**Kick-off: manual wet blasting cabinet with roll-out turntable**

Repair shops and small foundries ask us for a cabinet that cleans and satin-finishes parts with water and fine abrasive. One operator works through gloves. Heavy parts arrive on a hoist, so the turntable must roll right out of the cabinet. We plan to build 50 a year.

**Work**
- Parts up to 500 mm across, 700 mm high and 100 kg. The part's centre of mass may lie anywhere on the table without tipping it.
- Rolling out a centred 100 kg part takes at most 200 N.
- At least 1.5 m² an hour of satin finish.
- Glass beads up to 15% by volume. The machine must restart after a weekend's standstill without digging out.
- The operator stands, with the arm openings centred 1100 to 1400 mm above the floor, and sees the work while blasting.

**Site**
- Floor space 2.6 x 2.2 m, height 2.3 m, with door and table in any position.
- At most 700 kg, filled.
- 400 V three-phase, at most 4 kW installed.
- Compressed air at 6 bar, at most 2.2 m³/min of free air, and water at 3 bar, both on G1/2.
- Extraction through the works' 125 mm duct to EN 1506.

**Safety**
- Opening the door stops the blast air and the slurry.
- Electricity (EN 60204-1) and air can each be locked off.

**Money**
- Works cost at most 12,000 euros.
- Tools, moulds and patterns together at most 10,000 euros.

Processes and suppliers are open.

# The design

**A hundred kilos, off centre**

The load decides the layout, so I start there. A 600 mm table takes the 500 mm part with room to spare. If the centre of mass sits at the rim, it is 300 mm from the table's axis. On a cart with a 500 mm wheelbase it then hangs 50 mm outside an axle: 981 N x 0.05 m = 49 N m tips the cart, and its own 41 kg, whose centre the handle draws about 30 mm outward, hold it with 402 N x 0.22 m = 88 N m. At rest it stays down.

I consider a cantilevered drawer, which needs no stand outside. To clear the doorway the table's centre must come at least 300 mm out. With guides 500 mm apart, the front ones carry 1383 N x 0.8 / 0.5 = 2.2 kN, and they sit in slurry. On a four-wheeled cart the worst wheel carries about 0.9 kN. So the cart rolls on two 10 x 25 rails, 550 mm apart, through a side door and onto a loading stand. The stand's sides are 50 x 50 x 5 angle. With 900 N at the middle of 1020 mm the moment is 230 N m, or 75 MPa on the angle's 3.05 cm³, before the rail helps.

The wheels are turned acetal on stainless bearings. Two have flanges and guide the cart on the front rail. The other two are plain, and take up what the welded gauge is out. The inner wheels settle into a dip 1 mm deep, which keeps the cart in the chamber. The dip's edge slopes 11.5 degrees, so a centred load needs 692 N x 0.20 = 140 N, plus rolling drag.

The table turns on two 6208 bearings, 36 mm apart between centres. A load at the rim puts 981 x 0.3 / 0.036 = 8.2 kN on each, against a static rating of 19 kN. The hub is a cup open downward, so slurry runs off it.

**No shaft seal may stand in slurry**

A suction-fed gun would need no pump, but nothing would then stir the sump. I choose a pump that feeds the gun and two agitator jets. A horizontal pump needs a shaft seal below the water, where the beads grind it. So the pump stands upright with an overhung shaft. The overflow lies at 660 mm and the lower bearing's underside at 875, which leaves both bearings and the only seal dry.

The price is a long overhang, about three times the 220 mm between the bearings. The shaft therefore tapers from 58 mm at its root to 32. I estimate that it runs at about three quarters of its first whirling speed; that must be tested. The 160 mm impeller at 2890 rpm has a tip speed of 24 m/s. A 3 kW motor drives it, and with the 0.37 kW fan and the 24 V supply the ratings add up to about 3.5 kW. The next motor size, 4 kW, would break the limit.

After a weekend the beads lie on the bottom. At 15% I expect them to settle to about 526 mm. The intake's mouth stands at 560, so the pump first draws clear water, though some beads settle in its own casing too. The agitators, whose tips reach down to 465, blow the bed up. A polyurethane floor 12 mm thick takes their jets.

Air sets the gun. A choked jet passes about 11.8 l/min of free air per mm² and bar absolute. A 5.4 mm bore at 6 bar gauge gives 22.9 x 7 x 11.8 = 1.9 m³/min. A 6 mm bore would take 2.3, which is too much.

**Sheet, castings and a small tooling budget**

At 50 a year, 10,000 euros rule out press tools and injection moulds. Nearly everything is laser cut and folded, sawn from stock or turned. Posts and beams are painted mild steel. Chamber, hopper and door are 304, since paint inside would soon be blasted off. The walls are 2 mm. A third millimetre on some 7 m² would add about 55 kg and spend most of the reserve in mass.

Only the pump justifies metal castings. Its body, bearing frame and lantern are iron, the body lined with cast polyurethane. Gun, impeller and tees are polyurethane poured round metal inserts, which needs only simple moulds. Latches are milled from acetal.

I buy motors, fan, valves, hoses, gloves, wiper, lamp, bearings, the carbide nozzle and jets, the mist pad and all switchgear.

**Door, window and mist**

The opening is 820 x 910 mm, with 789 mm between the table's mat and the door's head. A rim round it sinks 6 mm into a 20 mm sponge seal, and ramps under two turn buttons draw the door in. The rails need two notches under the door. I leave these open as small air inlets besides the roof's slots, and a rubber skirt on the door's liner screens them from inside.

The glove ports are 200 mm across, 410 apart and 1248 above the floor. An air wiper and six water jets keep the glass clear, and a lamp shines through the roof. The fan draws 600 m³/h through a mesh pad behind a 270 x 240 window, at 2.6 m/s.

One roller switch over the door feeds a safety relay. Opening the door drops pump, blast air and wiper, while the fan clears the mist. The main switch and the exhausting air valve both take padlocks.

**Building it**

The chamber and hopper are welded first, then posts, beams, front and roof; after that the cabinet is painted. On its stools it gets the sump lining, curtains, glass, wiper and spray. The strainer is bolted on. The pump is built aside, and slides along its deck into a short inlet hose, which takes up misalignment. Fan, fittings, hoses, floor, gloves, control box and lamp follow, then door, stand and cart.

**Check against the brief**

- Part size: met. Table 600 mm, 789 mm clear height.
- 100 kg anywhere on the table: met at rest, with 1.8 times the moment needed against tipping. A 200 N pull at the handle, about 0.11 m above the rails, adds 22 N m and leaves 1.2 times. A knock on the end stops isn't covered: the common centre of mass then lies only 28 mm inside the outer axle. Its energy must be worked out before release, and the cart may need a catch that holds it down.
- Roll-out force: not shown yet with a centred load. The dip takes 140 N, which leaves 60 for rolling and seal drag; that is to be tested, and if they take more, the dip must become shallower. With the load at the inner rim the dip alone takes about 260 N, so heavy parts should be centred.
- Table right out: met. Its inner edge comes 414 mm clear of the cabinet.
- 1.5 m² an hour: to be tested. I expect 2 to 4.
- Restart at 15%: to be tested. At 20% only about 11 mm would remain below the intake.
- Arm openings: met, 1248 mm.
- View while blasting: to be tested.
- Space: met for the chamber's door and the table. The machine measures 2332 x 1775 x 2076 mm. With the cart out it is about 2430 long, and with the door swung straight back about 2.05 m deep. For service, the control box's own door needs about 0.4 m more on the left. That makes about 2.7 m with the cart in and 2.8 with it out, over the 2.6, and stays open: the buyer must say whether it may reach beyond the space, or the box must move.
- Mass: met by estimate, about 615 kg filled: 535 empty, and about 80 of slurry in sump, strainer, pump and hoses.
- Power: met, about 3.5 kW installed.
- Air: met, 1.9 m³/min at 6 bar for the jet, of 2.2 allowed; the wiper, with 14 cm³ a stroke and 90 strokes a minute, adds about 0.01.
- Water and air ports, and duct: met, G1/2 and a spigot for 125.
- Door stop: missed. The circuit does it, though the pump has no brake and runs down. There is only one plunger, and nothing monitors the one air valve. The relay must see the plunger work after each switch-on; if it sticks later, nobody notices, so it needs a daily test. That isn't enough: before release, a second switch, which the opening door itself forces off, must back up the plunger, two monitored valves in series must replace the single air valve, and a second contactor in series must stop the pump if the first one welds. The model has none of these yet. Still to be worked out are the second switch's place and cam, the second contactor's place and feedback, the wiring that reports both valves to the relay, and the room for them: even a second valve like the first, 66 mm long with an 8 mm nipple, pushes the regulator 74 mm back, where its bracket runs into the water inlet. All three changes add to the works cost, and how long the slurry runs on has to be measured.
- Lock-off: met for both.
- Works cost and tooling: not costed. Folded sheet, sawn stock and simple moulds serve both. The parts list must still be priced against the 12,000 euros, and patterns and moulds against the 10,000, before release.

Other weak spots: the hopper's left wall slopes only 31 degrees, because the sump lies off centre in front of the pump, so beads may lie there and need rinsing. The last 21 litres or so, with the abrasive, must be hosed out through the sump's plug.

design.py (build123d, millimetres) builds the pieces and their assembly, and ends with product, the parts list, where each made piece names the folder of its shop programs. Its other words: bodies: what moves as one, the first standing still; joins: how the copies of a body hold; joints: a tree, each at 0 in the pose drawn; stops: copies that meet at the end of a range; couples: gears, screws, belts and cables; followers: pushed along until they touch; order: each copy with the way it comes from, and how far; show: about six seconds of the product at work; limbs: a latch, tab or flap that bends as part of its piece; carries: the load of its use; yearly: how many are made in a year; spec: the ratings, loads, sizes and flows of such a product; drives: what moves each axis; tools: tool points with their payload; harnesses: wires and cables with their ends, holds and runs, cut to length; fills: oil, gas, sand, potting or vacuum in a vessel, not drawn. Part 1 of 8:

FILE: design.py
"""Manual wet blasting cabinet with a roll-out turntable, a loading stand and a glandless slurry pump.

The origin lies on the floor under the cabinet's middle. The window faces -y, the door +x.
"""
import math
from collections import namedtuple

from build123d import *


# Stock and threads
SHEET = 2  # walls, hopper, beams, door; every bend has an inside radius of one thickness unless stated
PLATE = 3  # posts, rim, brackets
RUBBER, SQUEEZED = 3, 2.5  # rubber sheet, and a gasket of it as bolted down
SPONGE, SPONGE_SQUEEZED = 6, 4  # closed-cell EPDM, for joints between thin sheets
G1, G1_PITCH, G1_RELIEF = 33.249, 2.309, 1.6  # ISO 228 G1, and the depth of its chamfers and reliefs
G12, G12_PITCH = 20.955, 1.814  # ISO 228 G1/2
G18, G18_PITCH = 9.728, 0.907  # ISO 228 G1/8
PANEL_RING = (18, 14.2, 1.5)  # DIN 7603, under each M14 fitting that passes the chamber's wall
WELD_VENT = 4  # lets the hot air out of a tube that is welded shut at both ends
DRILL_CONE = math.tan(math.radians(20))  # the slope of a carbide drill's point

# Cabinet
HALF = 550  # half the width and depth over the posts
POST = 115
LIP = 30  # the walls stand this far behind the posts' faces
BAY = HALF - POST
SHELL = HALF - LIP
ROOM = SHELL - SHEET
STOOL, STOOL_H, STOOL_T, STOOL_WEBS, STOOL_AT = 115, 92, 4, 96, 532
STOOL_TURNS = (13, 46, 0, 0)  # the stools stand loose under the legs
FOOT, FOOT_T = 130, 8
BASE = STOOL_H + FOOT_T
TOP = 2000
CEILING = TOP - SHEET
HOPPER_TOP = 853
WALL_H = CEILING - HOPPER_TOP
SILL_TOP = 925
SILL_MIDDLE = (HOPPER_TOP + SILL_TOP) / 2
APRON_TOP = 1024
FOLD_Z, LEAN = 1480, 15  # where the front panel leans back, and by how much
SLOPE_TOP = 1945
RECESS = (SLOPE_TOP - FOLD_Z) * math.tan(math.radians(LEAN))
HEADER_Z = 1920
BEAM_Z = 1909
TIE, TIE_T, TIE_LOW, TIE_HIGH = 40, 4, 160, 205  # lower rails: front and rear low, sides high
TIE_L = 2 * (HALF - PLATE)
NAMEPLATE, NAMEPLATE_RIVETS, NAMEPLATE_Z = (286, 66), (272, 54), 1961
LIFTING_D, LIFTING_L = 25, 30  # a boss in the head of each post takes an M12 eye bolt
LIFTING_AT = HALF - PLATE - LIFTING_D / 2
STUD_L, SHORT_STUD_L, STUD_HEAD, STUD_HOLE = 20, 16, (14, 2), 6.3  # M6 weld screws stand in cut holes, and their heads are welded tight
VENT_AT, VENT_SLOTS, VENT_PITCH, VENT_BAFFLE = (205, -215), (4, 8), (90, 14), (400, 150, 45)  # air inlet in the roof, 0.02 m2

# Gloves
PORT_D, PORT_X, PORT_Z, COLLAR_L = 200, 205, 1248, 50
CUFF_T, CUFF_L, BAND_W, BAND_BITE = 1.5, 27, 12, 0.3

# Window, wiper and spray; places are across and up the leaning panel, from its fold
WINDOW, WINDOW_AT = (621, 276, 98), 200  # the opening: width, height, corner radius
GLASS_T, GASKET_LAP, GASKET_WEB, GASKET_T = 5, 12, 5, 16
GASKET_GRIP = 1.3  # the glass squeezes the web and each lip by so much
WIPER_AT, WIPER_SCREWS, WIPER_POSE, WIPER_SWEEP = 376, 44, 17, 48
WIPER_FOOT, WIPER_BUSH = (60, 34), 16
BLADE_FROM, BLADE_TO, BLADE_PRESS = 95, 295, 0.5
WIPER_FEED, WIPER_PORT = (-340, 380), (-78, 20, 40)
SPRAY_HOLES, SPRAY_JET, SPRAY_AIM = range(-175, 176, 70), 1, 78  # the jets pass beside the wiper's hub and over the gasket
SPRAY_TUBE, SPRAY_BEND, SPRAY_FORK, SPRAY_TURNS = (8, 1), 24, 18, 2
SPRAY_VALVE, SPRAY_AT, SPRAY_OFF, SPRAY_END, SPRAY_LUG = (338, 352), 412, 30, -260, -215
SPRAY_TAIL = (SPRAY_OFF + 13, SPRAY_OFF + 38)
SPRAY_RISE = SPRAY_AT - SPRAY_VALVE[1]
SPRAY_PATH = ((0, 14, 0), (0, SPRAY_RISE, 0), (SPRAY_END - SPRAY_VALVE[0], SPRAY_RISE, 0))
SPRAY_JETS = [Location((x - SPRAY_VALVE[0], SPRAY_RISE, 0), (SPRAY_AIM, 0, 0)) for x in SPRAY_HOLES]

# Lamp
LAMP_Y, LAMP_L, LAMP_W, LAMP_H, LAMP_FLANGE = -27, 700, 176, 72, 24
LAMP_PANE = (600, 110, 30)
LAMP_STUDS, LAMP_HOLE_Z = (600, 204), 52
RIB_L, RIB_T, RIB_H, RIBS_APART = 2 * ROOM - 10, 5, 30, 162  # a flat on edge at each side keeps the pane's seat level

# Doorway and door
OPENING, OPENING_LOW, OPENING_HIGH, RIM = 410, 972, 1882, 30  # half width, sill, head, and depth of the rim, which sinks 6 into the seal
NOTCH_IN, NOTCH_STEP, NOTCH_OUT = 220, 258, 292  # notches for the rails and wheels
WEIR = 10  # the wall stands so high beside each rail, and keeps the slurry off the sill
DOOR_W, DOOR_H, DOOR_DEEP, DOOR_Z, DOOR_FACE = 860, 950, 22, 1428, 566
SEAL_W, SEAL_T = 28, 20
RETAINER_W, RETAINER_H = 32, 15
PLUG_WELD, PLUG_WELDS, PLUG_WELD_END = 8, 5, 40  # holes in each retainer's foot: size, number, and the outer ones from its ends
SEAL_SECTION = ((SHEET, 0), (SEAL_W, 0), (SEAL_W, SEAL_T), (0, SEAL_T), (0, SHEET))
SEAL_OUT_W, SEAL_OUT_H = DOOR_W - 2 * SHEET, DOOR_H - 2 * SHEET
SEAL_IN_W, SEAL_IN_H = SEAL_OUT_W - 2 * SEAL_W, SEAL_OUT_H - 2 * SEAL_W
HINGE_X, HINGE_Y, HINGE_ZS, HINGE_R, HINGE_PIN = 580, 450, (1066, 1728), 12, 12
LUG_H, HINGE_WASHER, LEAF_H = 38, 1.5, 20
STRAP_L, STRAP_TAPER = 400, 3  # each leaf runs on as a strap, whose back meets the post's corner when the door is wide open
POST_CORNER = (HINGE_X - HALF + 2 * PLATE, HALF - 2 * PLATE - HINGE_Y)  # from the pin to the centre of the post's bend
DOOR_OPEN = 91
DOOR_MOST = round(180 + STRAP_TAPER + math.degrees(math.atan2(*POST_CORNER) - math.asin((HINGE_R + 2 * PLATE) / math.hypot(*POST_CORNER))), 1)
LINER_W, LINER_TOP, LINER_LOW, LINER_OFF = 796, 1754, 936, 26
CURL_REACH, CURL_SLOPE, CURL_R = 80, 35, 60  # the liner curls in over the sill, evenly along its width
SKIRT_Z, SKIRT_R, SKIRT_RELIEF = OPENING_LOW + 12, 10, 50  # from here it hangs down again; it is cut back at the hinges' side
SKIRT_PLAY, SKIRT_ROOT = 4, SKIRT_Z - SKIRT_R / 2  # its room round each rail, and the height at which it bends
CURL_FALL = math.tan(math.radians(CURL_SLOPE))
CURL_Z = SKIRT_Z + CURL_REACH * CURL_FALL
DEFLECTOR_W, DEFLECTOR_FOOT, DEFLECTOR_SHORT = 680, 24, 8  # it carries the curl, and ends so far short of the skirt
LINER_STRIP, LINER_RIVETS, LINER_PITCH, LINER_RIVET_DOWN = (660, 34), 7, 107, 27
HOOK_D, HOOKS, HOOK_SLOT, HOOK_SLOT_DOWN = 5, 486, (20, 6), 16
HOOK_PATH, HOOK_BEND = ((0, 0, 0), (0, 0, 38), (0, 16, 38)), 7.5
LATCH_Y, LATCH_ZS, LATCH_D, LATCH_H, LATCH_REACH = -473, (1082, 1776), 54, 28, 56
PIVOT_D, PIVOT_H, PIVOT_STEM, LATCH_SEAT, LATCH_GAP = 24, 10, 12.5, 19.5, 0.5
LATCH_TAPER, LATCH_EDGE, LATCH_RECESS, LATCH_RELIEF = 10, 3, 19, (34, 5)  # the relief clears the pivot's weld
RAMP_FROM, LATCH_RAMP, TIP_RAMP = 38, (2, 22, 11), (9, 3)  # across the tongue: from, to and rise; at its tip: length and rise
DOOR_OVERRUN = 2  # a slammed door meets two blocks on the jamb so far past shut, before the switch's plunger bottoms
DOOR_STOP, DOOR_STOP_Y = (12, 30, DOOR_FACE - DOOR_DEEP - DOOR_OVERRUN - SHELL), SHEET - DOOR_W / 2
SWITCH_Y, SWITCH_Z, SWITCH_PAD, SWITCH_BODY, SWITCH_SCREWS = -8, 1969, 10, (73, 38, 26), 25.4
SWITCH_SCREWS_AT, SWITCH_GLAND = (12, 6), 22
SWITCH_LID, SWITCH_LID_SCREW = (64, 22, 0.6), (7, 2, 7)  # the seam round its lid; the lid's screw head: width, height, and drop under the fixing screws
SWITCH_SLOT, SWITCH_STRIP = (10.5, 4.5), (40, 12, 5)  # the switch is set 3 up or down, and screwed to a tapped strip behind its pad
PLUNGER_Y, PLUNGER_DOWN, PLUNGER_TRAVEL = -10, 46, 6  # from the switch's middle

# Hopper: its bottom lies off centre, in front of the pump
SUMP_Z, SUMP_LEFT, SUMP_RIGHT, SUMP_FRONT, SUMP_REAR, SUMP_KNEE = 360, 128, 302, -40, 178, 460
FRONT_SLOPE = math.degrees(math.atan2(HOPPER_TOP - SUMP_Z, ROOM + SUMP_FRONT))
REAR_SLOPE = math.degrees(math.atan2(HOPPER_TOP - SUMP_Z, ROOM - SUMP_REAR))
RIGHT_SLOPE = math.degrees(math.atan2(HOPPER_TOP - SUMP_Z, ROOM - SUMP_RIGHT))
LEFT_SLOPE = math.degrees(math.atan2(HOPPER_TOP - SUMP_KNEE, ROOM + SUMP_LEFT))
SUMP_SOCKET_D, SUMP_SOCKET_L, SUMP_HOLE, SUMP_DRAIN_AT = 45, 15, 40, (-55, -35)  # for hosing out what has settled; it lies clear of the jets
SUMP_LINING = 12
OVERFLOW_X, OVERFLOW_Z, OVERFLOW_L, OVERFLOW_THREAD = 60, 660, 60, 22
STILLING, STILLING_OVER, STILLING_MOUTH, STILLING_VENT = (180, 150, 100), 36, (150, 20), 6  # a still chamber over the overflow, in which the abrasive settles back
AGITATOR_XS, AGITATOR_Y, AGITATOR_Z, AGITATOR_TAIL = (180, 270), 110, 505, (11, 50)
AGITATOR_THREAD, AGITATOR_NOSE, AGITATOR_TIP, AGITATOR_BORE = 24, 40, 19, 15
AGITATOR_JET, AGITATOR_CONE, AGITATOR_PRESS = (13, 6, 35), (11, 12), 0.1  # the ceramic jet: outside, bore and length; its inlet's width and depth; its grip
AGITATOR_LIP, AGITATOR_MOUTH = 3, 10  # the flow holds the jet down on this lip
AGITATOR_SEAT = AGITATOR_LIP - AGITATOR_NOSE
AGITATOR_FLOOR = AGITATOR_SEAT + AGITATOR_JET[2] + 0.5
AGITATOR_BRIDGE, AGITATOR_EAR = 50, 56

# Rails, floor and stand
ANGLE, ANGLE_T = 50, 5
TRACK, RAIL_W, RAIL_H = 275, 10, 25  # half the gauge
RAIL_TOP = SILL_TOP + RAIL_H
STAND_FROM, STAND_TO, STAND_W, STAND_TIE_Z = 570, 1600, 600, 252
STAND_L, STAND_X = STAND_TO - STAND_FROM, (STAND_FROM + STAND_TO) / 2
STAND_FOOT, LEVELLER_IN = 80, 35
STAND_BASE = BASE + 15  # on one floor with the cabinet, the levelling screws can lower the stand as well as raise it
STAND_LEG_L, SLEEVE_D, SLEEVE_BORE = SILL_TOP - ANGLE - STAND_BASE, 20, 12
STAND_BOLT_Y, STAND_BOLT_Z, STAND_GAP = 200, 895, STAND_FROM - HALF
SILL_PAD = (60, SILL_TOP - HOPPER_TOP - 4 * SHEET, 12)  # tapped for a stand bolt; it leads the cart's knock into the sill's flanges
STOP_H, STOP_T = 15, 6  # above the rail, and thick
INNER_RAIL_L, INNER_RAIL_X = ROOM + HALF - 1, (HALF - 1 - ROOM) / 2
INNER_STOP_X, INNER_STOP_L, INNER_STOP_H = -335, 50, 60  # it meets the tread at the axle's height
PACKING_D, PACKING_H = 120, 39
LEDGE, LEDGE_T = 30, 3
BEARER_PAD = (160, 60, 5)  # spreads a bearer's load over the wall
FLOOR_L, FLOOR_SLOT, FLOOR_PITCH = 1028, (80, 8), (100, 32)
FLOOR_PANELS, FLOOR_FLANGE = 3, 35  # between the rails each panel is folded down along both edges that span the bearers
PANEL_PITCH, MAT_SHORT = FLOOR_L // FLOOR_PANELS, 86  # the mat leaves the slots behind the door's sill open
MAT_DRAIN, MAT_DRAINS = (80, 20), (3, 7)  # over every second slot of the inner floor panel
SIDE_FLOOR_FROM, SIDE_FLOOR_TO, HOSE_NOTCH_XS = 282, 512, (210, 440)
CURTAIN_W, CURTAIN_TOP, CURTAIN_LOW, CURTAIN_STRIP = 1010, 1770, 952, (760, 40)
CURTAIN_STUDS = (-345, -115, 115, 345)

# Cart and turntable
CART_X = 40
WHEEL_D, WHEEL_FLANGE, WHEEL_W, WHEEL_GROOVE, WHEELBASE = 90, 102, 26, 15, 500
WHEEL_HUB_D, WHEEL_HUB_W = 40, 42  # it holds a lip seal inboard of the bearings, and a cap outboard
WHEEL_PRESS = 0.08  # on the bearings, which also hold the wheel's rib between them
AXLE_D, AXLE_END, CLIP_GROOVE = 20, TRACK + WHEEL_W / 2 + 4, 1.3
AXLE_Z = RAIL_TOP + WHEEL_D / 2
CART_Z = AXLE_Z + AXLE_D / 2  # underside of the frame
CART_TUBE, CART_W, CART_SPINE = 40, 490, 80
BUFFER_Y, BUFFER_LOW, BUFFER_PAD = 236, RAIL_TOP + 4, (40, 30, 10)  # two buffers pass the notches, and meet the end stops face to face
BUFFER_X, BUFFER_H = CART_X + (WHEELBASE + CART_TUBE) / 2 + ANGLE, CART_Z + CART_TUBE - BUFFER_LOW
TONGUE_W, TONGUE_T, TONGUE_Z, TONGUE_H, TONGUE_END = 205, 5, 1025, 42, 455
HANDLE_D, HANDLE_L, HANDLE_Z, HANDLE_END = 20, 470, 1048, 4
SPINDLE_PLATE_T = 12
RADIAL_Z, RADIAL_GAP, SPINDLE_GROOVE = 13, 18, 1.85  # the lower bearing above the frame's underside, the room between the two, and the circlip's groove
SPINDLE_TAP = (26, 33)  # M16: thread and core hole
HUB_D, HUB_FLANGE, HUB_FLANGE_T, HUB_LOW, HUB_NECK = 96, 140, 12, 3, 72
HUB_RING, HUB_CORD, HUB_RING_SEAT = 82, 2, 1.6  # an O-ring under the disc keeps water from the bearings
TABLE_D, TABLE_T, TABLE_Z, TABLE_SCREWS, TABLE_SINK = 600, 10, 1080, 120, 17.9
TABLE_DRAINS = ((130, 6), (230, 12))  # radius and number
WHEEL_BEARING, TABLE_BEARING, PUMP_BEARING = (15, 32, 9), (40, 80, 18), (60, 95, 18)  # 6002, 6208, 6012, all 2RS and greased for life; each is two rings
WHEEL_SEAL, TABLE_SEAL, PUMP_SEAL, SEAL_GAP = (20, 32, 7), (50, 80, 8), (60, 80, 8), 1  # DIN 3760: shaft, bore and width; in the wheels and the table each stands so far from its bearing
SPINDLE_CLIP_Z, HUB_TOP = RADIAL_Z + 2 * TABLE_BEARING[2] + RADIAL_GAP, TABLE_Z - CART_Z
DIP_X = INNER_STOP_X + WHEEL_D / 2  # here the inner wheels settle, and keep the cart in the chamber
DIP_R, DIP_DEEP = 50, 1
CART_IN = DIP_X - (CART_X - WHEELBASE / 2)
CART_OUT = STAND_TO - STOP_T - BUFFER_X - BUFFER_PAD[2]

# Suction line and strainer
PUMP_X = (SUMP_LEFT + SUMP_RIGHT) / 2
SUCTION_Y, SUCTION_Z, SUCTION_D, SUCTION_BORE = 366, 348, 80, 74
SUCTION_L = (SUCTION_Y - SUMP_REAR) * math.sin(math.radians(REAR_SLOPE)) - (SUCTION_Z - SUMP_Z) * math.cos(math.radians(REAR_SLOPE)) - SHEET
SUCTION_UP = (SUCTION_Y - SUMP_REAR) * math.cos(math.radians(REAR_SLOPE)) + (SUCTION_Z - SUMP_Z) * math.sin(math.radians(REAR_SLOPE))
INTAKE_TOP = 560  # the pump draws from above the settled abrasive
INTAKE_Y, INTAKE_Z = SUMP_REAR + SUCTION_UP * math.cos(math.radians(REAR_SLOPE)), SUMP_Z + SUCTION_UP * math.sin(math.radians(REAR_SLOPE))
INTAKE_L = INTAKE_TOP - INTAKE_Z
FLANGE_D, FLANGE_T, FLANGE_BORE, FLANGE_BOLTS, FLANGE_N, FLANGE_TURN = 180, 8, 100, 160, 4, 45
STRAINER_D, STRAINER_WALL, STRAINER_L = 140, 4, 285
BRANCH_D, BRANCH_HOLE, BRANCH_AT, BRANCH_FROM, BRANCH_TO = 100, 100.2, 221, 43, 141
COVER_D, COVER_T, COVER_BOLTS, COVER_TURN = 140, 6, 120, 20
STRAINER_Y = SUCTION_Y + 2 * FLANGE_T + SQUEEZED
SCREEN_W, SCREEN_LOW, SCOOP_L, SCOOP_TIP = 88, 46, 41, 36  # the screen's foot is folded into a scoop
INLET_D, INLET_HOSE_D, INLET_GRIP, INLET_GAP = 100, 110, 28, 26  # a short hose joins strainer and pump, and takes up what the weldments are out of line
SPIGOT_AT, INLET_HOSE_L = STRAINER_L + FLANGE_T, 2 * INLET_GRIP + INLET_GAP
INLET_Y = STRAINER_Y + SPIGOT_AT + INLET_GRIP + INLET_GAP

# Pump: upright, with an overhung shaft, so that no bearing or seal is wetted
PUMP_Y, PUMP_Z, DECK_Z, DECK_T = 830, 210, 845, 6
VOLUTE_D, VOLUTE_BORE, VOLUTE_H, VOLUTE_BOLTS, THROAT_D = 232, 196, 58, 214, 84
LINING, EYE_D, CUTWATER_R, CUTWATER_AT = 6, 76, 84, 36
PUMP_WALL, COLUMN_D, PUMP_SPIGOT = 8, 120, 110
PUMP_FLANGE, PUMP_FLANGE_T, PUMP_BOLTS = 240, 14, 210
OUTLET_X, OUTLET_Y, OUTLET_Z = -80, 135, 28
PUMP_COVER_T, VOLUTE_BOLT_START, IMPELLER_WASHER = 10, 42, 4
IMPELLER_D, IMPELLER_Z, IMPELLER_H, IMPELLER_SEAT, IMPELLER_BORE, VANES = 160, PUMP_Z + 3, 47, 11, 24, 5
IMPELLER_HUB, HUB_COLLAR = 40, (50, 3)  # the boss, and the collar on which the plate is welded
IMPELLER_PLATE, PLATE_KEY, PLATE_KEY_CIRCLES = (148, 4), 8, (76, 116)  # the skeleton, and the holes through which the polyurethane holds on it
VANE_T, SHROUD_T, BACK_VANE = 10, 16, (8, 8)  # a back vane's width and height
VANE_TIP_H = 8  # the passages narrow to this at the rim, to suit the flow of one gun and two agitators
PUMP_SPAN = 220  # between the bearings, a third of the overhang
PUMP_BEARING_ZS, CAP_D, CAP_T, CAP_BOLTS, CAP_TAP = [16 + k * PUMP_SPAN for k in (0, 1)], 128, 8, 112, (14, 18)
CAP_SPIGOT, CAP_RECESS = 6, 85  # the upper outer ring bears on the spigot
FRAME_Z, LANTERN_Z = DECK_Z + PUMP_FLANGE_T, PUMP_BEARING_ZS[1] + PUMP_BEARING[2] + CAP_SPIGOT
FRAME_H, COUPLING_Z = LANTERN_Z + 144, LANTERN_Z + 15
SLINGER_Z, SLINGER_DISC, SLINGER_HUB = -20, (94, 3), (76, 14)  # the height of its set screws; diameters and lengths
SLINGER_GROOVE, SLINGER_SCREW = (7, 1), (6, 10)  # the screws stand in a groove of the shaft: its width and depth
SHAFT_D, SHAFT_LOW, SHAFT_TAP = 38, IMPELLER_Z + IMPELLER_SEAT + 1 - FRAME_Z, (24, 30)
SHAFT_ROOT, SHAFT_ROOT_L, SHAFT_TIP, SHAFT_COLLAR = 58, 150, 32, 66  # the overhang tapers from a stout root, so that in slurry it runs under 0.75 of its first whirling speed
PRELOAD_H = 3  # the room of the wave spring that pushes the lower outer ring up, and through the shaft the upper one against the cap
PRELOAD_Z = PUMP_BEARING_ZS[0] - PRELOAD_H
PUMP_H, INLET_REACH, PORT_BOSS, PORT_BORE, PORT_TAP, VOLUTE_TAP, SPIGOT_DEEP = FRAME_Z - PUMP_Z, PUMP_Y - INLET_Y, 48, 26, (20, 26), (16, 21), 8
BARREL_D, BARREL_BORE, LANTERN_D, BELL_T, FRAME_SPIGOT, FRAME_EYE = 120, 102, 180, 16, 5, 70
PUMP_SEAL_Z = 1 - FRAME_SPIGOT  # the seal is pressed in from below, just past its bore's lead-in
LANTERN_SEAT, LANTERN_BORE, LANTERN_BOLTS = LANTERN_Z - FRAME_SPIGOT, 130, 152
LANTERN_H = FRAME_H - LANTERN_SEAT
SIGHT_D, SIGHT_ZS = 10, (35, 77)  # at the hub's screw and at the spider, too narrow for a finger
KEY, KEYWAY, KEY_SEAT, KEY_ZS = (8, 7, 25), 3.3, 4, (IMPELLER_Z + 30, FRAME_Z + COUPLING_Z + 22)  # DIN 6885
DECK_W, DECK_END, DECK_LOW = 260, 940, 720
GUSSET_HEAD, GUSSET_NOSE = 200, 25  # how far a gusset reaches out above the deck, and its depth at the deck's end
DECK_SLOT = (19, 11)  # the pump is pushed into its inlet hose before it is bolted down
UPRIGHT_X, UPRIGHT_W, CROSS_BAR_H = -57, 60, 40
UPRIGHT_L, CROSS_BAR_L = HOPPER_TOP - TIE_LOW + TIE, BAY - UPRIGHT_X - UPRIGHT_W / 2

# Slurry, air and water lines
SOCKET_XS, SOCKET_Z, SOCKET_IN, SOCKET_OUT = (210, 370), 1862, 5, 37
SLURRY_HOSE, AIR_HOSE, WATER_HOSE = (25, 36), (13, 21), (8, 14)  # bore and outside
SLURRY_BEND, RISER_BEND, AIR_BEND, WATER_BEND = 150, 250, 85, 50  # centre radii
BARB = 0.5  # a tail is this much larger than its hose's bore
BEAD, BEAD_L, CLIP_BITE = 2, 6, 0.5  # a made tail ends in a bead, so much larger than the bore; the clip sinks into the hose behind it
SLURRY_OFF, SLURRY_TAIL = 53, (36, 75)  # a fitting's tail: height over its seat, start and end of the hose's grip
TEE_D, TEE_BORE, TEE_TAIL_D, TEE_TAIL_BORE, TEE_THREAD, TEE_ROOT = 44, 25, 36, 19, 18, 18
TEE_HEX, TEE_COLLAR, TEE_KEY = 40, 10, 6  # the nipple's hexagon, and the cross holes that key its root into the polyurethane
TEE_KEY_Z, TEE_L = TEE_COLLAR + TEE_ROOT - TEE_KEY, SLURRY_OFF + TEE_BORE
TAIL_SLEEVE_BORE, TAIL_ROOT, TAIL_KEY, TAIL_GAP = 23, 16, 5, 2  # a steel sleeve bears each clip on polyurethane: bore, cast-in length, cross holes, and the hose's end from the boss
TAIL_L = TAIL_GAP + SLURRY_TAIL[1] - SLURRY_TAIL[0]
TEE_BOSS, RISER_BOSS = SLURRY_TAIL[0] - TAIL_GAP, TEE_L + 10
RISER_TAIL = (RISER_BOSS + TAIL_GAP, RISER_BOSS + TAIL_L)
SMALL_OFF, SMALL_TAIL = 30, (18, 46)
BLAST_Z, HANGER_D, HANGER_TIP = 1935, 8, 35  # the blast hose lies in an open hook under the roof, and lifts out for work by hand
BLAST_RUN = ((-60, 400, BLAST_Z), (-335, 330, BLAST_Z), (-335, -100, BLAST_Z))
HANGER_BEND = (SLURRY_HOSE[1] + HANGER_D) / 2 + 0.2
HANGER_PATH = ((-HANGER_BEND, 0, CEILING - BLAST_Z), (-HANGER_BEND, 0, -HANGER_BEND * (1 + math.sqrt(2))), ((HANGER_TIP + HANGER_BEND) / math.sqrt(2), 0, (HANGER_TIP - HANGER_BEND) / math.sqrt(2)))
SPRAY_RUN_Y, SPRAY_RUN_Z = -320, BLAST_Z - (SLURRY_HOSE[1] - WATER_HOSE[1]) / 2  # the spray hose lies in two more hooks
AIR_LOOP = ((-434, -115, 1180), (-450, -115, 1680), (-450, -342, 1680))  # slack along the left wall, so that either hand takes the gun all over the table
RINSE_LOOP = ((-485, 450, 1250), (-485, 150, 1250), (-485, -250, 1560))  # likewise for the rinse gun, which reaches the doorway
SERVICE_IN, SERVICE_OUT = 12, 22  # G1/2 sockets, from the wall's inner face
AIR_Y, AIR_Z, WATER_Y, WATER_Z = 60, 1795, 380, 1860  # the water enters well behind the control box
NIPPLE_HEX, AIR_VALVE_L, REGULATOR_L, REGULATOR_STUDS, REGULATOR_STUD_UP = 8, 66, 70, 90, 42
CHECK_VALVE_L, CHECK_VALVE_HEX = 42, 27  # keeps slurry out of the air line when the nozzle clogs
AIR_ELBOW_TAIL, WIPER_VALVE_L = (25, 37), 42
BRANCH_NIPPLE, BRANCH_PORT_AT = (75, 27), 15  # the wiper valve's coil clears the regulator as it is screwed in
AIR_COIL_PINS = Location((-16, 52, AIR_VALVE_L / 2), (0, -90, 0))  # where a coil takes its plug: z outward, x along the lead
WIPER_COIL_PINS = Location((-31, 0, 4), (0, 180, 0))
UNION_Y, UNION_Z, UNION_ENDS = -150, 1860, (18, 20)  # the wiper's air passes the left wall here

# Gun, on its rod at the front left
GUN_AT, GUN_TILT, GUN_HEADING = (-330, -270, 1400), 50, 35
GUN_D, GUN_BACK, GUN_FRONT, GUN_BRANCH, GUN_BRANCH_AT, GUN_TAIL = 50, -45, 50, 35, 15, (80, 119)
GUN_ROD, GUN_ROD_RADIUS, GUN_ROD_ARM, GUN_EYE, GUN_LUG = 20, 40, 110, (46, -20), 66
GUN_LUG_W, GUN_LUG_T, GUN_BRACKET = 44, 24, (250, 60, 10)
GRIP_L, GRIP_W, GRIP_R = 100, 34, 10  # the lug runs on as a pistol grip
JET_BORE, NOZZLE_BORE, GUN_INLET_BORE, JET_TAIL = 5.4, 10, 19, (56, 84)
JET_TIP, JET_HEX, JET_THREAD, JET_PASSAGE, JET_THROAT = GUN_FRONT - 4, 25, 20, 9, 20
NOSE_THREAD, NOSE_L, NOSE_BORE, NOSE_ROOT, CHAMBER_D = 42, 16, 36, 14, 32
JET_BUSH, SCREW_BUSH = (28, JET_THREAD, 20), (12, 6, 11)  # across the flats, thread and length
NOSE_KEY = 4  # cross holes, which key the sleeve's root into the polyurethane
NOSE_KEY_Z = NOSE_KEY - NOSE_L - NOSE_ROOT
FINE, RELIEF_W, RELIEF_DEEP = 1.5, 3, 1.15  # the pitch of the gun's and the agitators' threads, and their relief
NUT_FROM, NUT_SEAT, NUT_TO = -14, 6, 12
RINSE_AT, RINSE_SEAT, HOLSTER = (-470, -440, 1330), 114, (30, 13, 10)  # the rinse gun stands nose down in a holster: width, hole and thickness

# Exhaust
EXHAUST_X, EXHAUST_W, EXHAUST_Z, HOOD_Z = -180, 360, 1825, 1880
DEMISTER_Z, DEMISTER_H, DEMISTER_DEEP = 1495, 810, 200
BAFFLE_IN, BAFFLE_DRAIN = 132, (40, 6)  # the baffle lies so far inside the box's back, and lets the water under it
DEMISTER_LOW = DEMISTER_Z - DEMISTER_H / 2
MIST_PAD, PAD_WINDOW, PAD_FRAME_H, PAD_KEEPER = (290, 260, 50), (270, 240, 5), 40, (200, 30)  # knitted wire mesh, which the air crosses at 2.6 m/s
FAN_Z, SHELF_W, SHELF_L = 1780, 200, 310
HATCH_Z, HATCH, HATCH_OPENING, HATCH_STUDS = 1280, (352, 330), (302, 280), (328, 306)  # the pad comes out through it to be washed
HATCH_HOLES = [(i * HATCH_STUDS[0] / 2, j * HATCH_STUDS[1] / 2) for i in (-1, 0, 1) for j in (-1, 0, 1) if i or j]
STACK_D, STACK_L, GUARD_PITCH, GUARD_BARS = 125, 100, 20, 5  # a spigot for a 125 duct to EN 1506; its guard stands 150 from the wheel, to ISO 13857

# Control box on the left wall
BOX_Y, BOX_Z, BOX_W, BOX_H, BOX_DEEP, BOX_DOOR = -200, 1450, 400, 500, 165, 15
BOX_STUDS, PLATE_SCREWS, PLATE_OFF = (360, 460), (310, 450), 12
BOX_SEAL, EARTH_STUD_L = (24, 6.2), 25  # a rubber ring round each stud keeps the water on the wall out of the box
EARTH_STUD_AT, DOOR_STUD_AT, WALL_STUD_AT, STUD_SEAT, LUG_T = (-181, -40), (-165, 190), (20, 140), 5, 1
DIN_YS, DIN_L, DIN_SCREWS = (120, -25, -145), 270, 250
DUCT_W, DUCT_H, DUCT_WALL, DUCT_FINGER, DUCT_PITCH = 25, 60, 1.5, 6, 10
DUCT_YS, CROSS_DUCT_L, DUCT_RIVETS = (-87, 37, 203), 280, 200
SIDE_DUCT_X, SIDE_DUCT_Y, SIDE_DUCT_L = (CROSS_DUCT_L + DUCT_W) / 2, (DUCT_YS[0] + DUCT_YS[2]) / 2, DUCT_YS[2] - DUCT_YS[0] + DUCT_W
EARTH_EXIT, CONTROL_EXIT = -5, 37  # where wires leave the side ducts: to the stud, and above and below each control
STOP_BUTTON_Y, SELECTOR_YS, RESET_Y, ISOLATOR_Y, CONTROLS_OFF = 170, (70, -30), -130, -172, 115
RESET_TRAVEL = 3
POWER_CABLES = {"supply": (-110, 5), "pump": (-76, 4), "fan": (-42, 4), "pedals": (-8, 6)}  # place of the gland, and number of terminals above it
SIGNAL_CABLES = {"air": (24, 2), "wiper": (53, 2), "lamp": (82, 2), "door": (111, 4)}
FIELD = POWER_CABLES | SIGNAL_CABLES
POWER_GLANDS, SIGNAL_GLANDS = [[x for x, _ in cables.values()] for cables in (POWER_CABLES, SIGNAL_CABLES)]
GLAND_OFF, TERMINAL_PITCH = 41, 5.3
TERMINAL_XS = [(name, x + (k - (count - 1) / 2) * TERMINAL_PITCH) for name, (x, count) in FIELD.items() for k in range(count)]
TERMINALS = len(TERMINAL_XS)

# Cable ways
MOUNT, MOUNT_H, MOTOR_RUN_Z, CORNER_TIE, RISER_Y, EAVES_Y, ROOF_RUN_Y = 28, 6, 1060, 75, -417, -220, 115
LEAD_TIE = 45  # beside each pedal's middle
FAN_LEAD_ZS = (1340, 1660)  # on the rear wall and on the demister
CLIP_IN, RAIL_HOLE, FRONT_CLIPS, LEFT_CLIPS = 33, 4.5, (-30, -360), (365, 40, -330)  # the conduit's clips: from the rail's heel, and along it

# Devices on the rails: width, height, depth, nose, shoulder
BREAKER, CONTACTOR, OVERLOAD, SUPPLY = (53.4, 85, 68, 45, 44), (45, 58, 73, 35, 51), (45, 90, 75, 45, 50), (40, 90, 100, 70, 85)
SAFETY_RELAY, RELAY, TERMINAL = (22.5, 90, 110, 55, 60), (18, 85, 62, 45, 44), (5.2, 47.7, 42, 33, 31.5)
DISTRIBUTOR, END_CLAMP = (25, 47.7, 32, 33, 28), (5.2, 48, 30, 30, 20)
ENTRY_Z, COIL_Z = 17, 38  # wire entries over the rail
TOP_XS = {"Breaker": -95, "Pump overload": -45, "Fan overload": 1, "Power supply": 48, "Safety relay": 85, "Pump relay": 114}
EARTH_BAR_X, CONTACTOR_XS, DISTRIBUTOR_XS = -110, (TOP_XS["Pump overload"], TOP_XS["Fan overload"]), {"safe 24V": 54, "0V": 80, "+24V": 106}
MIDDLE_XS = (EARTH_BAR_X, *CONTACTOR_XS, *DISTRIBUTOR_XS.values())

# Frames of the modules
QUARTERS = [Rot(0, 0, 90 * k) for k in range(4)]  # front, right, rear, left
FRONT = Location((0, -HALF, 0), (90, 0, 0))  # x across, y up, z out of the cabinet
SIDE = Location(Plane.YZ.offset(HALF))
SLOPE = Location((0, -HALF, FOLD_Z), (90 - LEAN, 0, 0))
REAR_IN = Location((0, ROOM, 0), (90, 0, 0))  # z into the chamber
LEFT_IN = Location(Plane.YZ.offset(-ROOM))
SWING = Pos(HINGE_X, HINGE_Y, 0) * Rot(0, 0, DOOR_OPEN)
DOOR = SWING * Pos(DOOR_FACE - HINGE_X, -HINGE_Y, DOOR_Z) * Location(Plane.YZ)
LINER = DOOR * Pos(0, LINER_TOP - DOOR_Z, -LINER_OFF) * Rot(0, 180, 0)
SWITCH = SIDE * Pos(SWITCH_Y, SWITCH_Z, SWITCH_PAD)
HOPPER_FRONT = Location((0, SUMP_FRONT, SUMP_Z), (180 - FRONT_SLOPE, 0, 0))  # y up the slope, z outward
HOPPER_REAR = Location((0, SUMP_REAR, SUMP_Z), (REAR_SLOPE, 0, 0))  # y up the slope, z inward
HOPPER_RIGHT = Pos(SUMP_RIGHT, 0, SUMP_Z) * Rot(0, 0, 90) * Rot(180 - RIGHT_SLOPE, 0, 0)
HOPPER_LEFT = Pos(SUMP_LEFT, 0, SUMP_KNEE) * Rot(0, 0, 90) * Rot(LEFT_SLOPE, 0, 0)
WIPER = SLOPE * Pos(0, WIPER_AT, SQUEEZED)
WIPER_UNION = SLOPE * Pos(*WIPER_FEED, PANEL_RING[2])
SPRAY = SLOPE * Pos(*SPRAY_VALVE)
LAMP = Pos(0, LAMP_Y, TOP)
CART = Pos(CART_X, 0, CART_Z)
STRAINER = Location((PUMP_X, STRAINER_Y, SUCTION_Z), (-90, 0, 0))  # z along the flow, y down
BRANCH = Pos(PUMP_X, STRAINER_Y + BRANCH_AT, SUCTION_Z)
PUMP = Pos(PUMP_X, PUMP_Y, 0)
PUMP_INLET = Location((0, -INLET_REACH, SUCTION_Z - PUMP_Z), (90, 0, 0))  # the ports' faces on the pump body, z outward
PUMP_PORTS = [Location((OUTLET_X, OUTLET_Y, OUTLET_Z), (-90, 0, 0)), Location((-OUTLET_Y, 0, OUTLET_Z), (0, -90, 0))]
PUMP_VENT = Location((0, COLUMN_D / 2, PUMP_H - 60), (-90, 0, 0))
ROTOR = PUMP * Rot(0, 0, 90)
MOTOR = PUMP * Pos(0, 0, FRAME_Z + FRAME_H) * Rot(0, 0, -90) * Rot(180, 0, 0)
GUN = Pos(*GUN_AT) * Rot(0, 0, GUN_HEADING) * Rot(0, 180 - GUN_TILT, 0)  # z along the jet, x toward the lug
GUN_INLET = Pos(0, 0, GUN_BRANCH_AT) * Rot(0, GUN_BRANCH - 180, 0)
GUN_INSERTS = [Pos(0, 0, GUN_FRONT), Pos(0, 0, GUN_BACK), Location((GUN_EYE[0], 0, GUN_EYE[1] + GUN_LUG_W / 2), (180, 0, 0)),
               GUN_INLET * Pos(0, 0, GUN_TAIL[0] - TAIL_GAP)]  # nose sleeve, jet bush, screw bush, tail sleeve
BOX = Location(Plane((-SHELL - SQUEEZED, BOX_Y, BOX_Z), x_dir=(0, -1, 0), z_dir=(-1, 0, 0)))
CONTROLS = Pos(BOX_W / 2, 0, CONTROLS_OFF) * Rot(0, 90, 0)  # the box's side toward the operator
SUPPLY_SIDE = Pos(-BOX_W / 2, ISOLATOR_Y, CONTROLS_OFF) * Rot(0, -90, 0)
GLANDS = Pos(0, -BOX_H / 2, GLAND_OFF) * Rot(90, 0, 0)

# Pedals: pump, blast air, wiper
PEDAL_XS, PEDAL_W, PEDAL_L, PEDAL_SCREWS, PEDAL_SCREW_Y = (122, 226, 330), 68, 100, 30, 24
PEDAL_PIN, PEDAL_SWING = (84, 26), 5
LEAD_LOOP = ((0, 148, 26), (-15, 140, 58), (-40, 120, 25), (-5, 70, -25))  # each lead loops up behind its pedal, and goes under the rail

UP = (Align.CENTER, Align.CENTER, Align.MIN)
DOWN = (Align.CENTER, Align.CENTER, Align.MAX)
FROM_EDGE = (Align.CENTER, Align.MIN, Align.MIN)
CUT = Mode.SUBTRACT

# Pump motor: IEC 100L B5
IEC_MOTOR_P = 250  # flange diameter
IEC_MOTOR_LA = 13  # flange thickness
IEC_MOTOR_BOLTS = 215  # bolt circle M, four holes at 45 degrees
IEC_MOTOR_HOLE = 15  # clear holes
IEC_MOTOR_N = 180  # spigot diameter j6
IEC_MOTOR_T = 4  # spigot height
IEC_MOTOR_NECK = 180  # diameter behind the flange
IEC_MOTOR_D = 28  # shaft diameter
IEC_MOTOR_E = 60  # shaft length from the flange's face
IEC_MOTOR_F = 8  # key width
IEC_MOTOR_GA = 31  # shaft's underside to the key's top
IEC_MOTOR_KEY = 50  # key length
IEC_MOTOR_TAP = 10  # centre thread in the shaft's end
IEC_MOTOR_AC = 196  # housing diameter over the fins
IEC_MOTOR_LB = 312  # length behind the flange's face
IEC_MOTOR_AD = 150  # axis to the top of the terminal box
IEC_MOTOR_BOX = 105  # terminal box width and length
IEC_MOTOR_ENTRY, ENTRY_DEEP = Location((IEC_MOTOR_BOX / 2 + 3, 120, -115), (0, 90, 0)), 10  # M20 x 1.5, for the gland

# Jaw coupling 38
JAW_COUPLING_D = 80  # outside diameter
JAW_COUPLING_L = 114  # overall length
JAW_COUPLING_HUB = 45  # length of each hub's bore
JAW_COUPLING_GAP = 24  # between the shafts' ends
JAW_COUPLING_S = 3  # jaw's end to the other hub
JAW_COUPLING_EYE = 38  # bore of the spider
JAW_COUPLING_N = 4  # jaws on each hub
JAW_COUPLING_BORE = 28  # bore as drawn, H7; bored to order
JAW_COUPLING_KW = 8  # keyway width
JAW_COUPLING_KT = 3.3  # keyway depth

# Circlips DIN 471, 15 x 1 and 40 x 1.75: thickness, width opposite the gap, the lugs' height and width, plier holes, the groove's diameter, the gap as fitted
Circlip = namedtuple("Circlip", "thickness back lug lug_width hole groove gap")
AXLE_CIRCLIP = Circlip(1, 2.2, 3.6, 3.4, 1.7, 14.3, 3.3)
SPINDLE_CIRCLIP = Circlip(1.75, 4.4, 6, 5.5, 2.5, 37.5, 5.5)

# Ball valves G1 and G1/2; height and reach are the lever's, from the ball's centre
BallValve = namedtuple("BallValve", "thread pitch deep bore length flats ball stem height reach")
DRAIN_VALVE = BallValve(G1, G1_PITCH, 16, 25, 74, 40, 35, 10, 57, 115)
SUPPLY_VALVE = BallValve(G12, G12_PITCH, 13, 15, 55, 26, 21, 8, 44, 92)
DUMP_VENT, DUMP_LOCK, DUMP_EAR = 3, 19, 13  # the air cock: its exhaust, and the reach and width of its padlock ears
DRAIN_POSES = (90, 0)  # at work the pump's drain is shut, and the overflow open

# Exhaust fan
CENTRIFUGAL_BLOWER_WHEEL = 160  # wheel diameter
CENTRIFUGAL_BLOWER_H = 160  # axis above the feet
CENTRIFUGAL_BLOWER_R = 128  # scroll radius
CENTRIFUGAL_BLOWER_B = 90  # scroll width along y
CENTRIFUGAL_BLOWER_INLET = 125  # inlet bore
CENTRIFUGAL_BLOWER_IP_D = 155  # inlet's bolt circle, eight holes
CENTRIFUGAL_BLOWER_OW = 88  # outlet, clear along x
CENTRIFUGAL_BLOWER_RIM = 25  # outlet flange's width
CENTRIFUGAL_BLOWER_OZ = 296  # outlet flange's face above the feet
CENTRIFUGAL_BLOWER_HOLE = 7  # flange holes
CENTRIFUGAL_BLOWER_FA = 124  # foot holes apart along x
CENTRIFUGAL_BLOWER_FB = 118  # foot holes apart along y
CENTRIFUGAL_BLOWER_K = 10  # foot holes
CENTRIFUGAL_BLOWER_AC = 138  # motor diameter
CENTRIFUGAL_BLOWER_LM = 215  # motor length
CENTRIFUGAL_BLOWER_NECK = (110, 104, 20)  # encloses the shaft between scroll and motor
BLOWER_MOTOR = Location((0, CENTRIFUGAL_BLOWER_B + 30, CENTRIFUGAL_BLOWER_H), (-90, 0, 0))
BLOWER_ENTRY = Location((-CENTRIFUGAL_BLOWER_AC / 4, -86, 75), (0, -90, 0))  # M20 x 1.5, for the gland

# Lamp tube
MACHINE_LAMP_L = 540  # length
MACHINE_LAMP_D = 40  # tube diameter
MACHINE_LAMP_AXIS = 32.0  # tube's axis over the feet
MACHINE_LAMP_HX = 420  # clamps apart
MACHINE_LAMP_HY = 62  # holes apart across a clamp
MACHINE_LAMP_HOLE = 5.5  # screw hole

# Emergency stop
EMERGENCY_STOP_D = 22  # threaded body in the hole
EMERGENCY_STOP_COLLAR = 29.5  # collar diameter
EMERGENCY_STOP_COLLAR_H = 11  # collar height
EMERGENCY_STOP_HEAD = 40  # mushroom head diameter
EMERGENCY_STOP_HEAD_H = 19  # head height
EMERGENCY_STOP_RISE = 39  # head's top above the panel
EMERGENCY_STOP_TRAVEL = 5  # travel to the latch
EMERGENCY_STOP_PANEL = 2  # panel thickness that it is drawn for
EMERGENCY_STOP_MAX_PANEL = 5  # thickest panel
EMERGENCY_STOP_NUT = 29  # fixing ring diameter
EMERGENCY_STOP_NUT_H = 6  # fixing ring height
EMERGENCY_STOP_DEEP = 47  # depth behind the panel's front
EMERGENCY_STOP_BLOCK_W = 10  # width of one contact block
EMERGENCY_STOP_BLOCK_L = 38  # length of the contact blocks
EMERGENCY_STOP_BLOCKS = 2  # contact blocks side by side
EMERGENCY_STOP_SCREW = 5.5  # head of a terminal screw, turned from behind

# Selector switch
SELECTOR_SWITCH_REACH = 14  # handle's length from the axis to its pointer end
SELECTOR_SWITCH_BEZEL = 30  # bezel diameter
SELECTOR_SWITCH_RIM = 9  # bezel height above the panel
SELECTOR_SWITCH_FACE = 23  # diameter of the turning part in the bezel
SELECTOR_SWITCH_TALL = 25  # highest point above the panel
SELECTOR_SWITCH_DRAWN = 45
SELECTOR_SWITCH_PANEL = 2  # panel thickness that the nut is drawn for
SELECTOR_SWITCH_BLOCKS = 1  # contact blocks: one in the middle, or two left and right of it
SELECTOR_SWITCH_DEPTH = 45  # depth behind the panel's front, without wires

# Isolator
ROTARY_CAM_SWITCH_A = 64  # front plate, square
ROTARY_CAM_SWITCH_PLATE = 6  # front plate thickness
ROTARY_CAM_SWITCH_E = 48  # fixing holes apart, both ways
ROTARY_CAM_SWITCH_SCREW = 4  # fixing screw
ROTARY_CAM_SWITCH_SCREW_L = 12  # fixing screw's length, for panels up to 3 mm
ROTARY_CAM_SWITCH_CENTRE = 12  # panel hole for the shaft
ROTARY_CAM_SWITCH_PANEL = 2  # panel thickness that it is drawn for
ROTARY_CAM_SWITCH_B = 58  # switch body, square
ROTARY_CAM_SWITCH_BASE = 22  # depth of the indexing part behind the panel
ROTARY_CAM_SWITCH_POLES = (14, 28)  # pitch and depth of the three poles, whose screws are turned from behind
ROTARY_CAM_SWITCH_ENTRY = 37  # wire entries behind the panel's front
ROTARY_CAM_SWITCH_GRIP = 64  # knob's grip length

SHACKLE_HOLE, ISOLATOR_LOCK = 6.5, Location((-7.5, 25, 20), (0, 90, 0))  # switched off, a padlock passes through the grip and an ear on the plate
ROTARY_CAM_SWITCH_KNOB_D = 38  # knob's disc
ROTARY_CAM_SWITCH_KNOB_H = 26  # knob height above the plate
ROTARY_CAM_SWITCH_ANGLES = [0, 60]  # knob angles of the positions, clockwise from the top

# Wave spring washers, at their working heights
WaveWasher = namedtuple("WaveWasher", "outside bore thickness height waves")
LATCH_SPRING = WaveWasher(15.6, 12.8, 0.2, 0.9, 3)  # it pushes with 20 N
PRELOAD_SPRING = WaveWasher(94, 84, 0.8, PRELOAD_H, 5)  # 5 high when free; it pushes with 450 N

# Screw plug DIN 908 G1 and its sealing ring DIN 7603
PLUG_L, PLUG_COLLAR, PLUG_SOCKET, PLUG_RING = 16, (39, 5), (17, 9), (39, 33.3, 2)

# Serrated washer DIN 6798 A M6: outside, bore, thickness
SERRATED_WASHER = (11, 6.4, 0.7)

# Tube plug 40 x 40
TUBE_PLUG_HEAD, TUBE_PLUG_DEEP, TUBE_PLUG_SKIN = 5, 13, 1.6
TUBE_PLUG_RIBS, TUBE_PLUG_RIB, TUBE_PLUG_PITCH = 4, (1.2, 0.9), 2.8  # a rib's height and thickness

# P-clip 18 x 12; the screw and the legs' end count from the conduit's axis
P_CLIP_D, P_CLIP_W, P_CLIP_T, P_CLIP_BEND, P_CLIP_LEGS = 18, 12, 0.8, 1.5, 1.8
P_CLIP_HOLE, P_CLIP_SCREW, P_CLIP_END = 5.3, 15, 21
P_CLIP_LINER, P_CLIP_LINER_W, P_CLIP_LIP, P_CLIP_RUN, P_CLIP_ARC = 1.5, 14.4, (2, 0.8), 7.5, 297
P_CLIP_AXIS = P_CLIP_D / 2 + P_CLIP_LINER + P_CLIP_T

# Valve plugs EN 175301-803, forms A and B: length and width; height; the lead's sleeve and its height
PLUG_FORM_A, PLUG_FORM_B, VALVE_PLUG_H, LEAD_SLEEVE, LEAD_SLEEVE_Z = (27, 27), (28, 21), 26, (12, 18), 16
VALVE_PLUG_SCREW = (3, 0.5, 0, -5)  # M3, into the coil

# Grommet 12 x 8
GROMMET_HOLE, GROMMET_BORE, GROMMET_D, GROMMET_LIP = 12, 8, 16, 2


# Sketches and features that many pieces share


def outline(*points):
    """A closed outline through the points; a third number rounds that corner."""
    face = Face(Wire.make_polygon([(*p[:2], 0) for p in points]))
    face = face if face.normal_at().Z > 0 else Face(Wire.make_polygon([(*p[:2], 0) for p in points[::-1]]))
    for x, y, radius in [p for p in points if len(p) == 3]:
        face = face.fillet_2d(radius, face.vertices().sort_by_distance((x, y, 0))[:1])
    return Sketch([face])


def folded(thickness, *points, radius=None):
    """The section of a folded sheet. The points follow one face to its sharp corners; the metal lies to their left. A third number is that bend's own radius."""
    insides, line = [p[2] if len(p) == 3 else radius or thickness for p in points[1:-1]], [Vector(*p[:2]) for p in points]
    ways = [(b - a).normalized() for a, b in zip(line, line[1:])]
    lefts = [Vector(-w.Y, w.X) for w in ways]
    edges = [Edge.make_line(line[k], line[k] + lefts[k] * thickness) for k in (0, -1)]
    for depth in (0, thickness):
        last = line[0] + lefts[0] * depth
        for k, (corner, inside) in enumerate(zip(line[1:-1], insides)):
            reach = inside + thickness if ways[k].cross(ways[k + 1]).Z > 0 else -inside
            middle = (lefts[k] + lefts[k + 1]).normalized()
            centre = corner + middle * (reach / middle.dot(lefts[k]))
            arc = [centre + n * (depth - reach) for n in (lefts[k], middle, lefts[k + 1])]
            edges += [Edge.make_line(last, arc[0]), Edge.make_three_point_arc(*arc)]
            last = arc[2]
        edges.append(Edge.make_line(last, line[-1] + lefts[-1] * depth))
    face = Face(Wire.combine(edges, 1e-6)[0])
    return Sketch([face if face.normal_at().Z > 0 else -face])


def half_section(*points):
    """An outline of (radius, height), to be turned about z."""
    return Plane.XZ * outline(*points)


def angle_section(leg, wall):
    """An equal angle with its heel at the origin, one leg along +x and one hanging down."""
    return outline((0, 0), (leg, 0), (leg, -wall), (wall, -wall), (wall, -leg), (0, -leg))


def up_slope(z, slope):
    """How far up a hopper wall the height z lies."""
    return (z - SUMP_Z) / math.sin(math.radians(slope))


def at(place, x=0, y=0, z=0):
    """A point of a module's frame, in the product's."""
    return tuple((place * Pos(x, y, z)).position)


def way(place, x=0, y=0, z=1):
    """A direction of a module's frame, in the product's."""
    return tuple(round(v, 6) for v in Vector(at(place, x, y, z)) - place.position)


def seen_from(sheet, *places):
    """Where the places lie in a sheet's own x and y."""
    return [at(sheet.inverse() * place)[:2] for place in places]


def corners(across, along):
    return [Pos(i * across / 2, j * along / 2) for i in (-1, 1) for j in (-1, 1)]


def circle_of(diameter, count, start=0):
    return [Rot(0, 0, start + 360 * k / count) * Pos(diameter / 2, 0) * Rot(0, 0, 30) for k in range(count)]


def tapped(d, core, thread_deep, core_deep):
    """The room of a blind tapped hole, from z = 0 upward."""
    with BuildPart() as hole:
        Cylinder(d / 2, thread_deep, align=UP)
        Cylinder(core / 2, core_deep, align=UP)
    return hole.part


def ring(outside, bore, length):
    with BuildPart() as part:
        Cylinder(outside / 2, length, align=UP)
        Cylinder(bore / 2, length, align=UP, mode=CUT)
    return part.part


def flat(length, width, thickness):
    with BuildPart() as part:
        Box(length, width, thickness, align=UP)
    return part.part


def box_tube(width, height, length):
    """Box section along x, lying on z = 0."""
    with BuildPart() as part:
        with BuildSketch(Plane.YZ):
            with Locations((0, height / 2)):
                RectangleRounded(width, height, 2 * SHEET)
                RectangleRounded(width - 2 * SHEET, height - 2 * SHEET, SHEET, mode=CUT)
        extrude(amount=length / 2, both=True)
    return part.part


def angle_bar(leg, wall, length, mitred=False):
    """An angle along x, heel on the axis, one leg toward +y and one down."""
    with BuildPart() as part:
        extrude(Plane.YZ * angle_section(leg, wall), length / 2, both=True)
        if mitred:
            extrude(outline((-length / 2, 0), (length / 2, 0), (0, length / 2)), -leg, mode=Mode.INTERSECT)
    return part.part


def pan(width, height, depth):
    """A sheet with four flanges folded toward -z; its corners are relieved, and welded shut."""
    with BuildPart() as part:
        for plane, across, along in ((Plane.XZ, width, height), (Plane.YZ, height, width)):
            section = folded(SHEET, (across / 2, -depth), (across / 2, 0), (-across / 2, 0), (-across / 2, -depth))
            extrude(plane * section, along / 2 - 2 * SHEET, both=True)
        with Locations((0, 0, -2 * SHEET)):
            with GridLocations(width - SHEET, 0, 2, 1):
                Box(SHEET, height - 2 * SHEET - 0.4, depth - 2 * SHEET, align=DOWN)
            with GridLocations(0, height - SHEET, 1, 2):
                Box(width - 2 * SHEET - 0.4, SHEET, depth - 2 * SHEET, align=DOWN)
    return part.part


def flange(outside, bore, thickness, bolts, count, hole, start=0):
    with BuildPart() as part:
        with BuildSketch():
            Circle(outside / 2)
            if bore:
                Circle(bore / 2, mode=CUT)
            with PolarLocations(bolts / 2, count, start):
                Circle(hole / 2, mode=CUT)
        extrude(amount=thickness)
    return part.part


def glazing_gasket(width, height, corner):
    """H-section rubber in an opening of a sheet whose outer face is z = 0, locked by its filler strip."""
    with BuildPart() as part:
        middle = Plane.XY.offset(-SHEET / 2)
        with BuildSketch(middle):
            RectangleRounded(width + 2 * GASKET_LAP, height + 2 * GASKET_LAP, corner + GASKET_LAP)
            RectangleRounded(width - 2 * GASKET_LAP, height - 2 * GASKET_LAP, corner - GASKET_LAP, mode=CUT)
        extrude(amount=GASKET_T / 2, both=True)
        fillet(part.edges().group_by(Axis.Z)[0] + part.edges().group_by(Axis.Z)[-1], 4)
        with BuildSketch(middle):
            Rectangle(2 * width, 2 * height)
            RectangleRounded(width, height, corner, mode=CUT)
        extrude(amount=SHEET / 2, both=True, mode=CUT)
        add(pane(width, height, corner, GASKET_GRIP), mode=CUT)
        with BuildSketch(middle.offset(GASKET_T / 2)):
            RectangleRounded(width + 5, height + 5, corner + 2.5)
            RectangleRounded(width - 5, height - 5, corner - 2.5, mode=CUT)
        extrude(amount=1)  # filler strip
    return part.part


def pane(width, height, corner, less=0.0):
    web = GASKET_WEB + less
    with BuildPart() as part:
        with BuildSketch(Plane.XY.offset(-SHEET / 2)):
            RectangleRounded(width - 2 * web, height - 2 * web, corner - web)
        extrude(amount=GLASS_T / 2 - less, both=True)
    return part.part


def hose(size, radius, ends, leads, *turns):
    """A hose from one tail to another, in the first one's frame. A tail is (place, start, end) along that place's z; the hose leaves it straight for its lead."""
    first, last = [[at(place, z=start), at(place, z=end + lead)] for (place, start, end), lead in zip(ends, leads)]
    with BuildPart() as part:
        with BuildLine() as path:
            FilletPolyline(*[at(ends[0][0].inverse(), *p) for p in (*first, *turns, *last[::-1])], radius=radius)
        with BuildSketch(Plane.XY.offset(ends[0][1])):
            Circle(size[1] / 2)
            Circle(size[0] / 2, mode=CUT)
        sweep(path=path.wire())
    return part.part
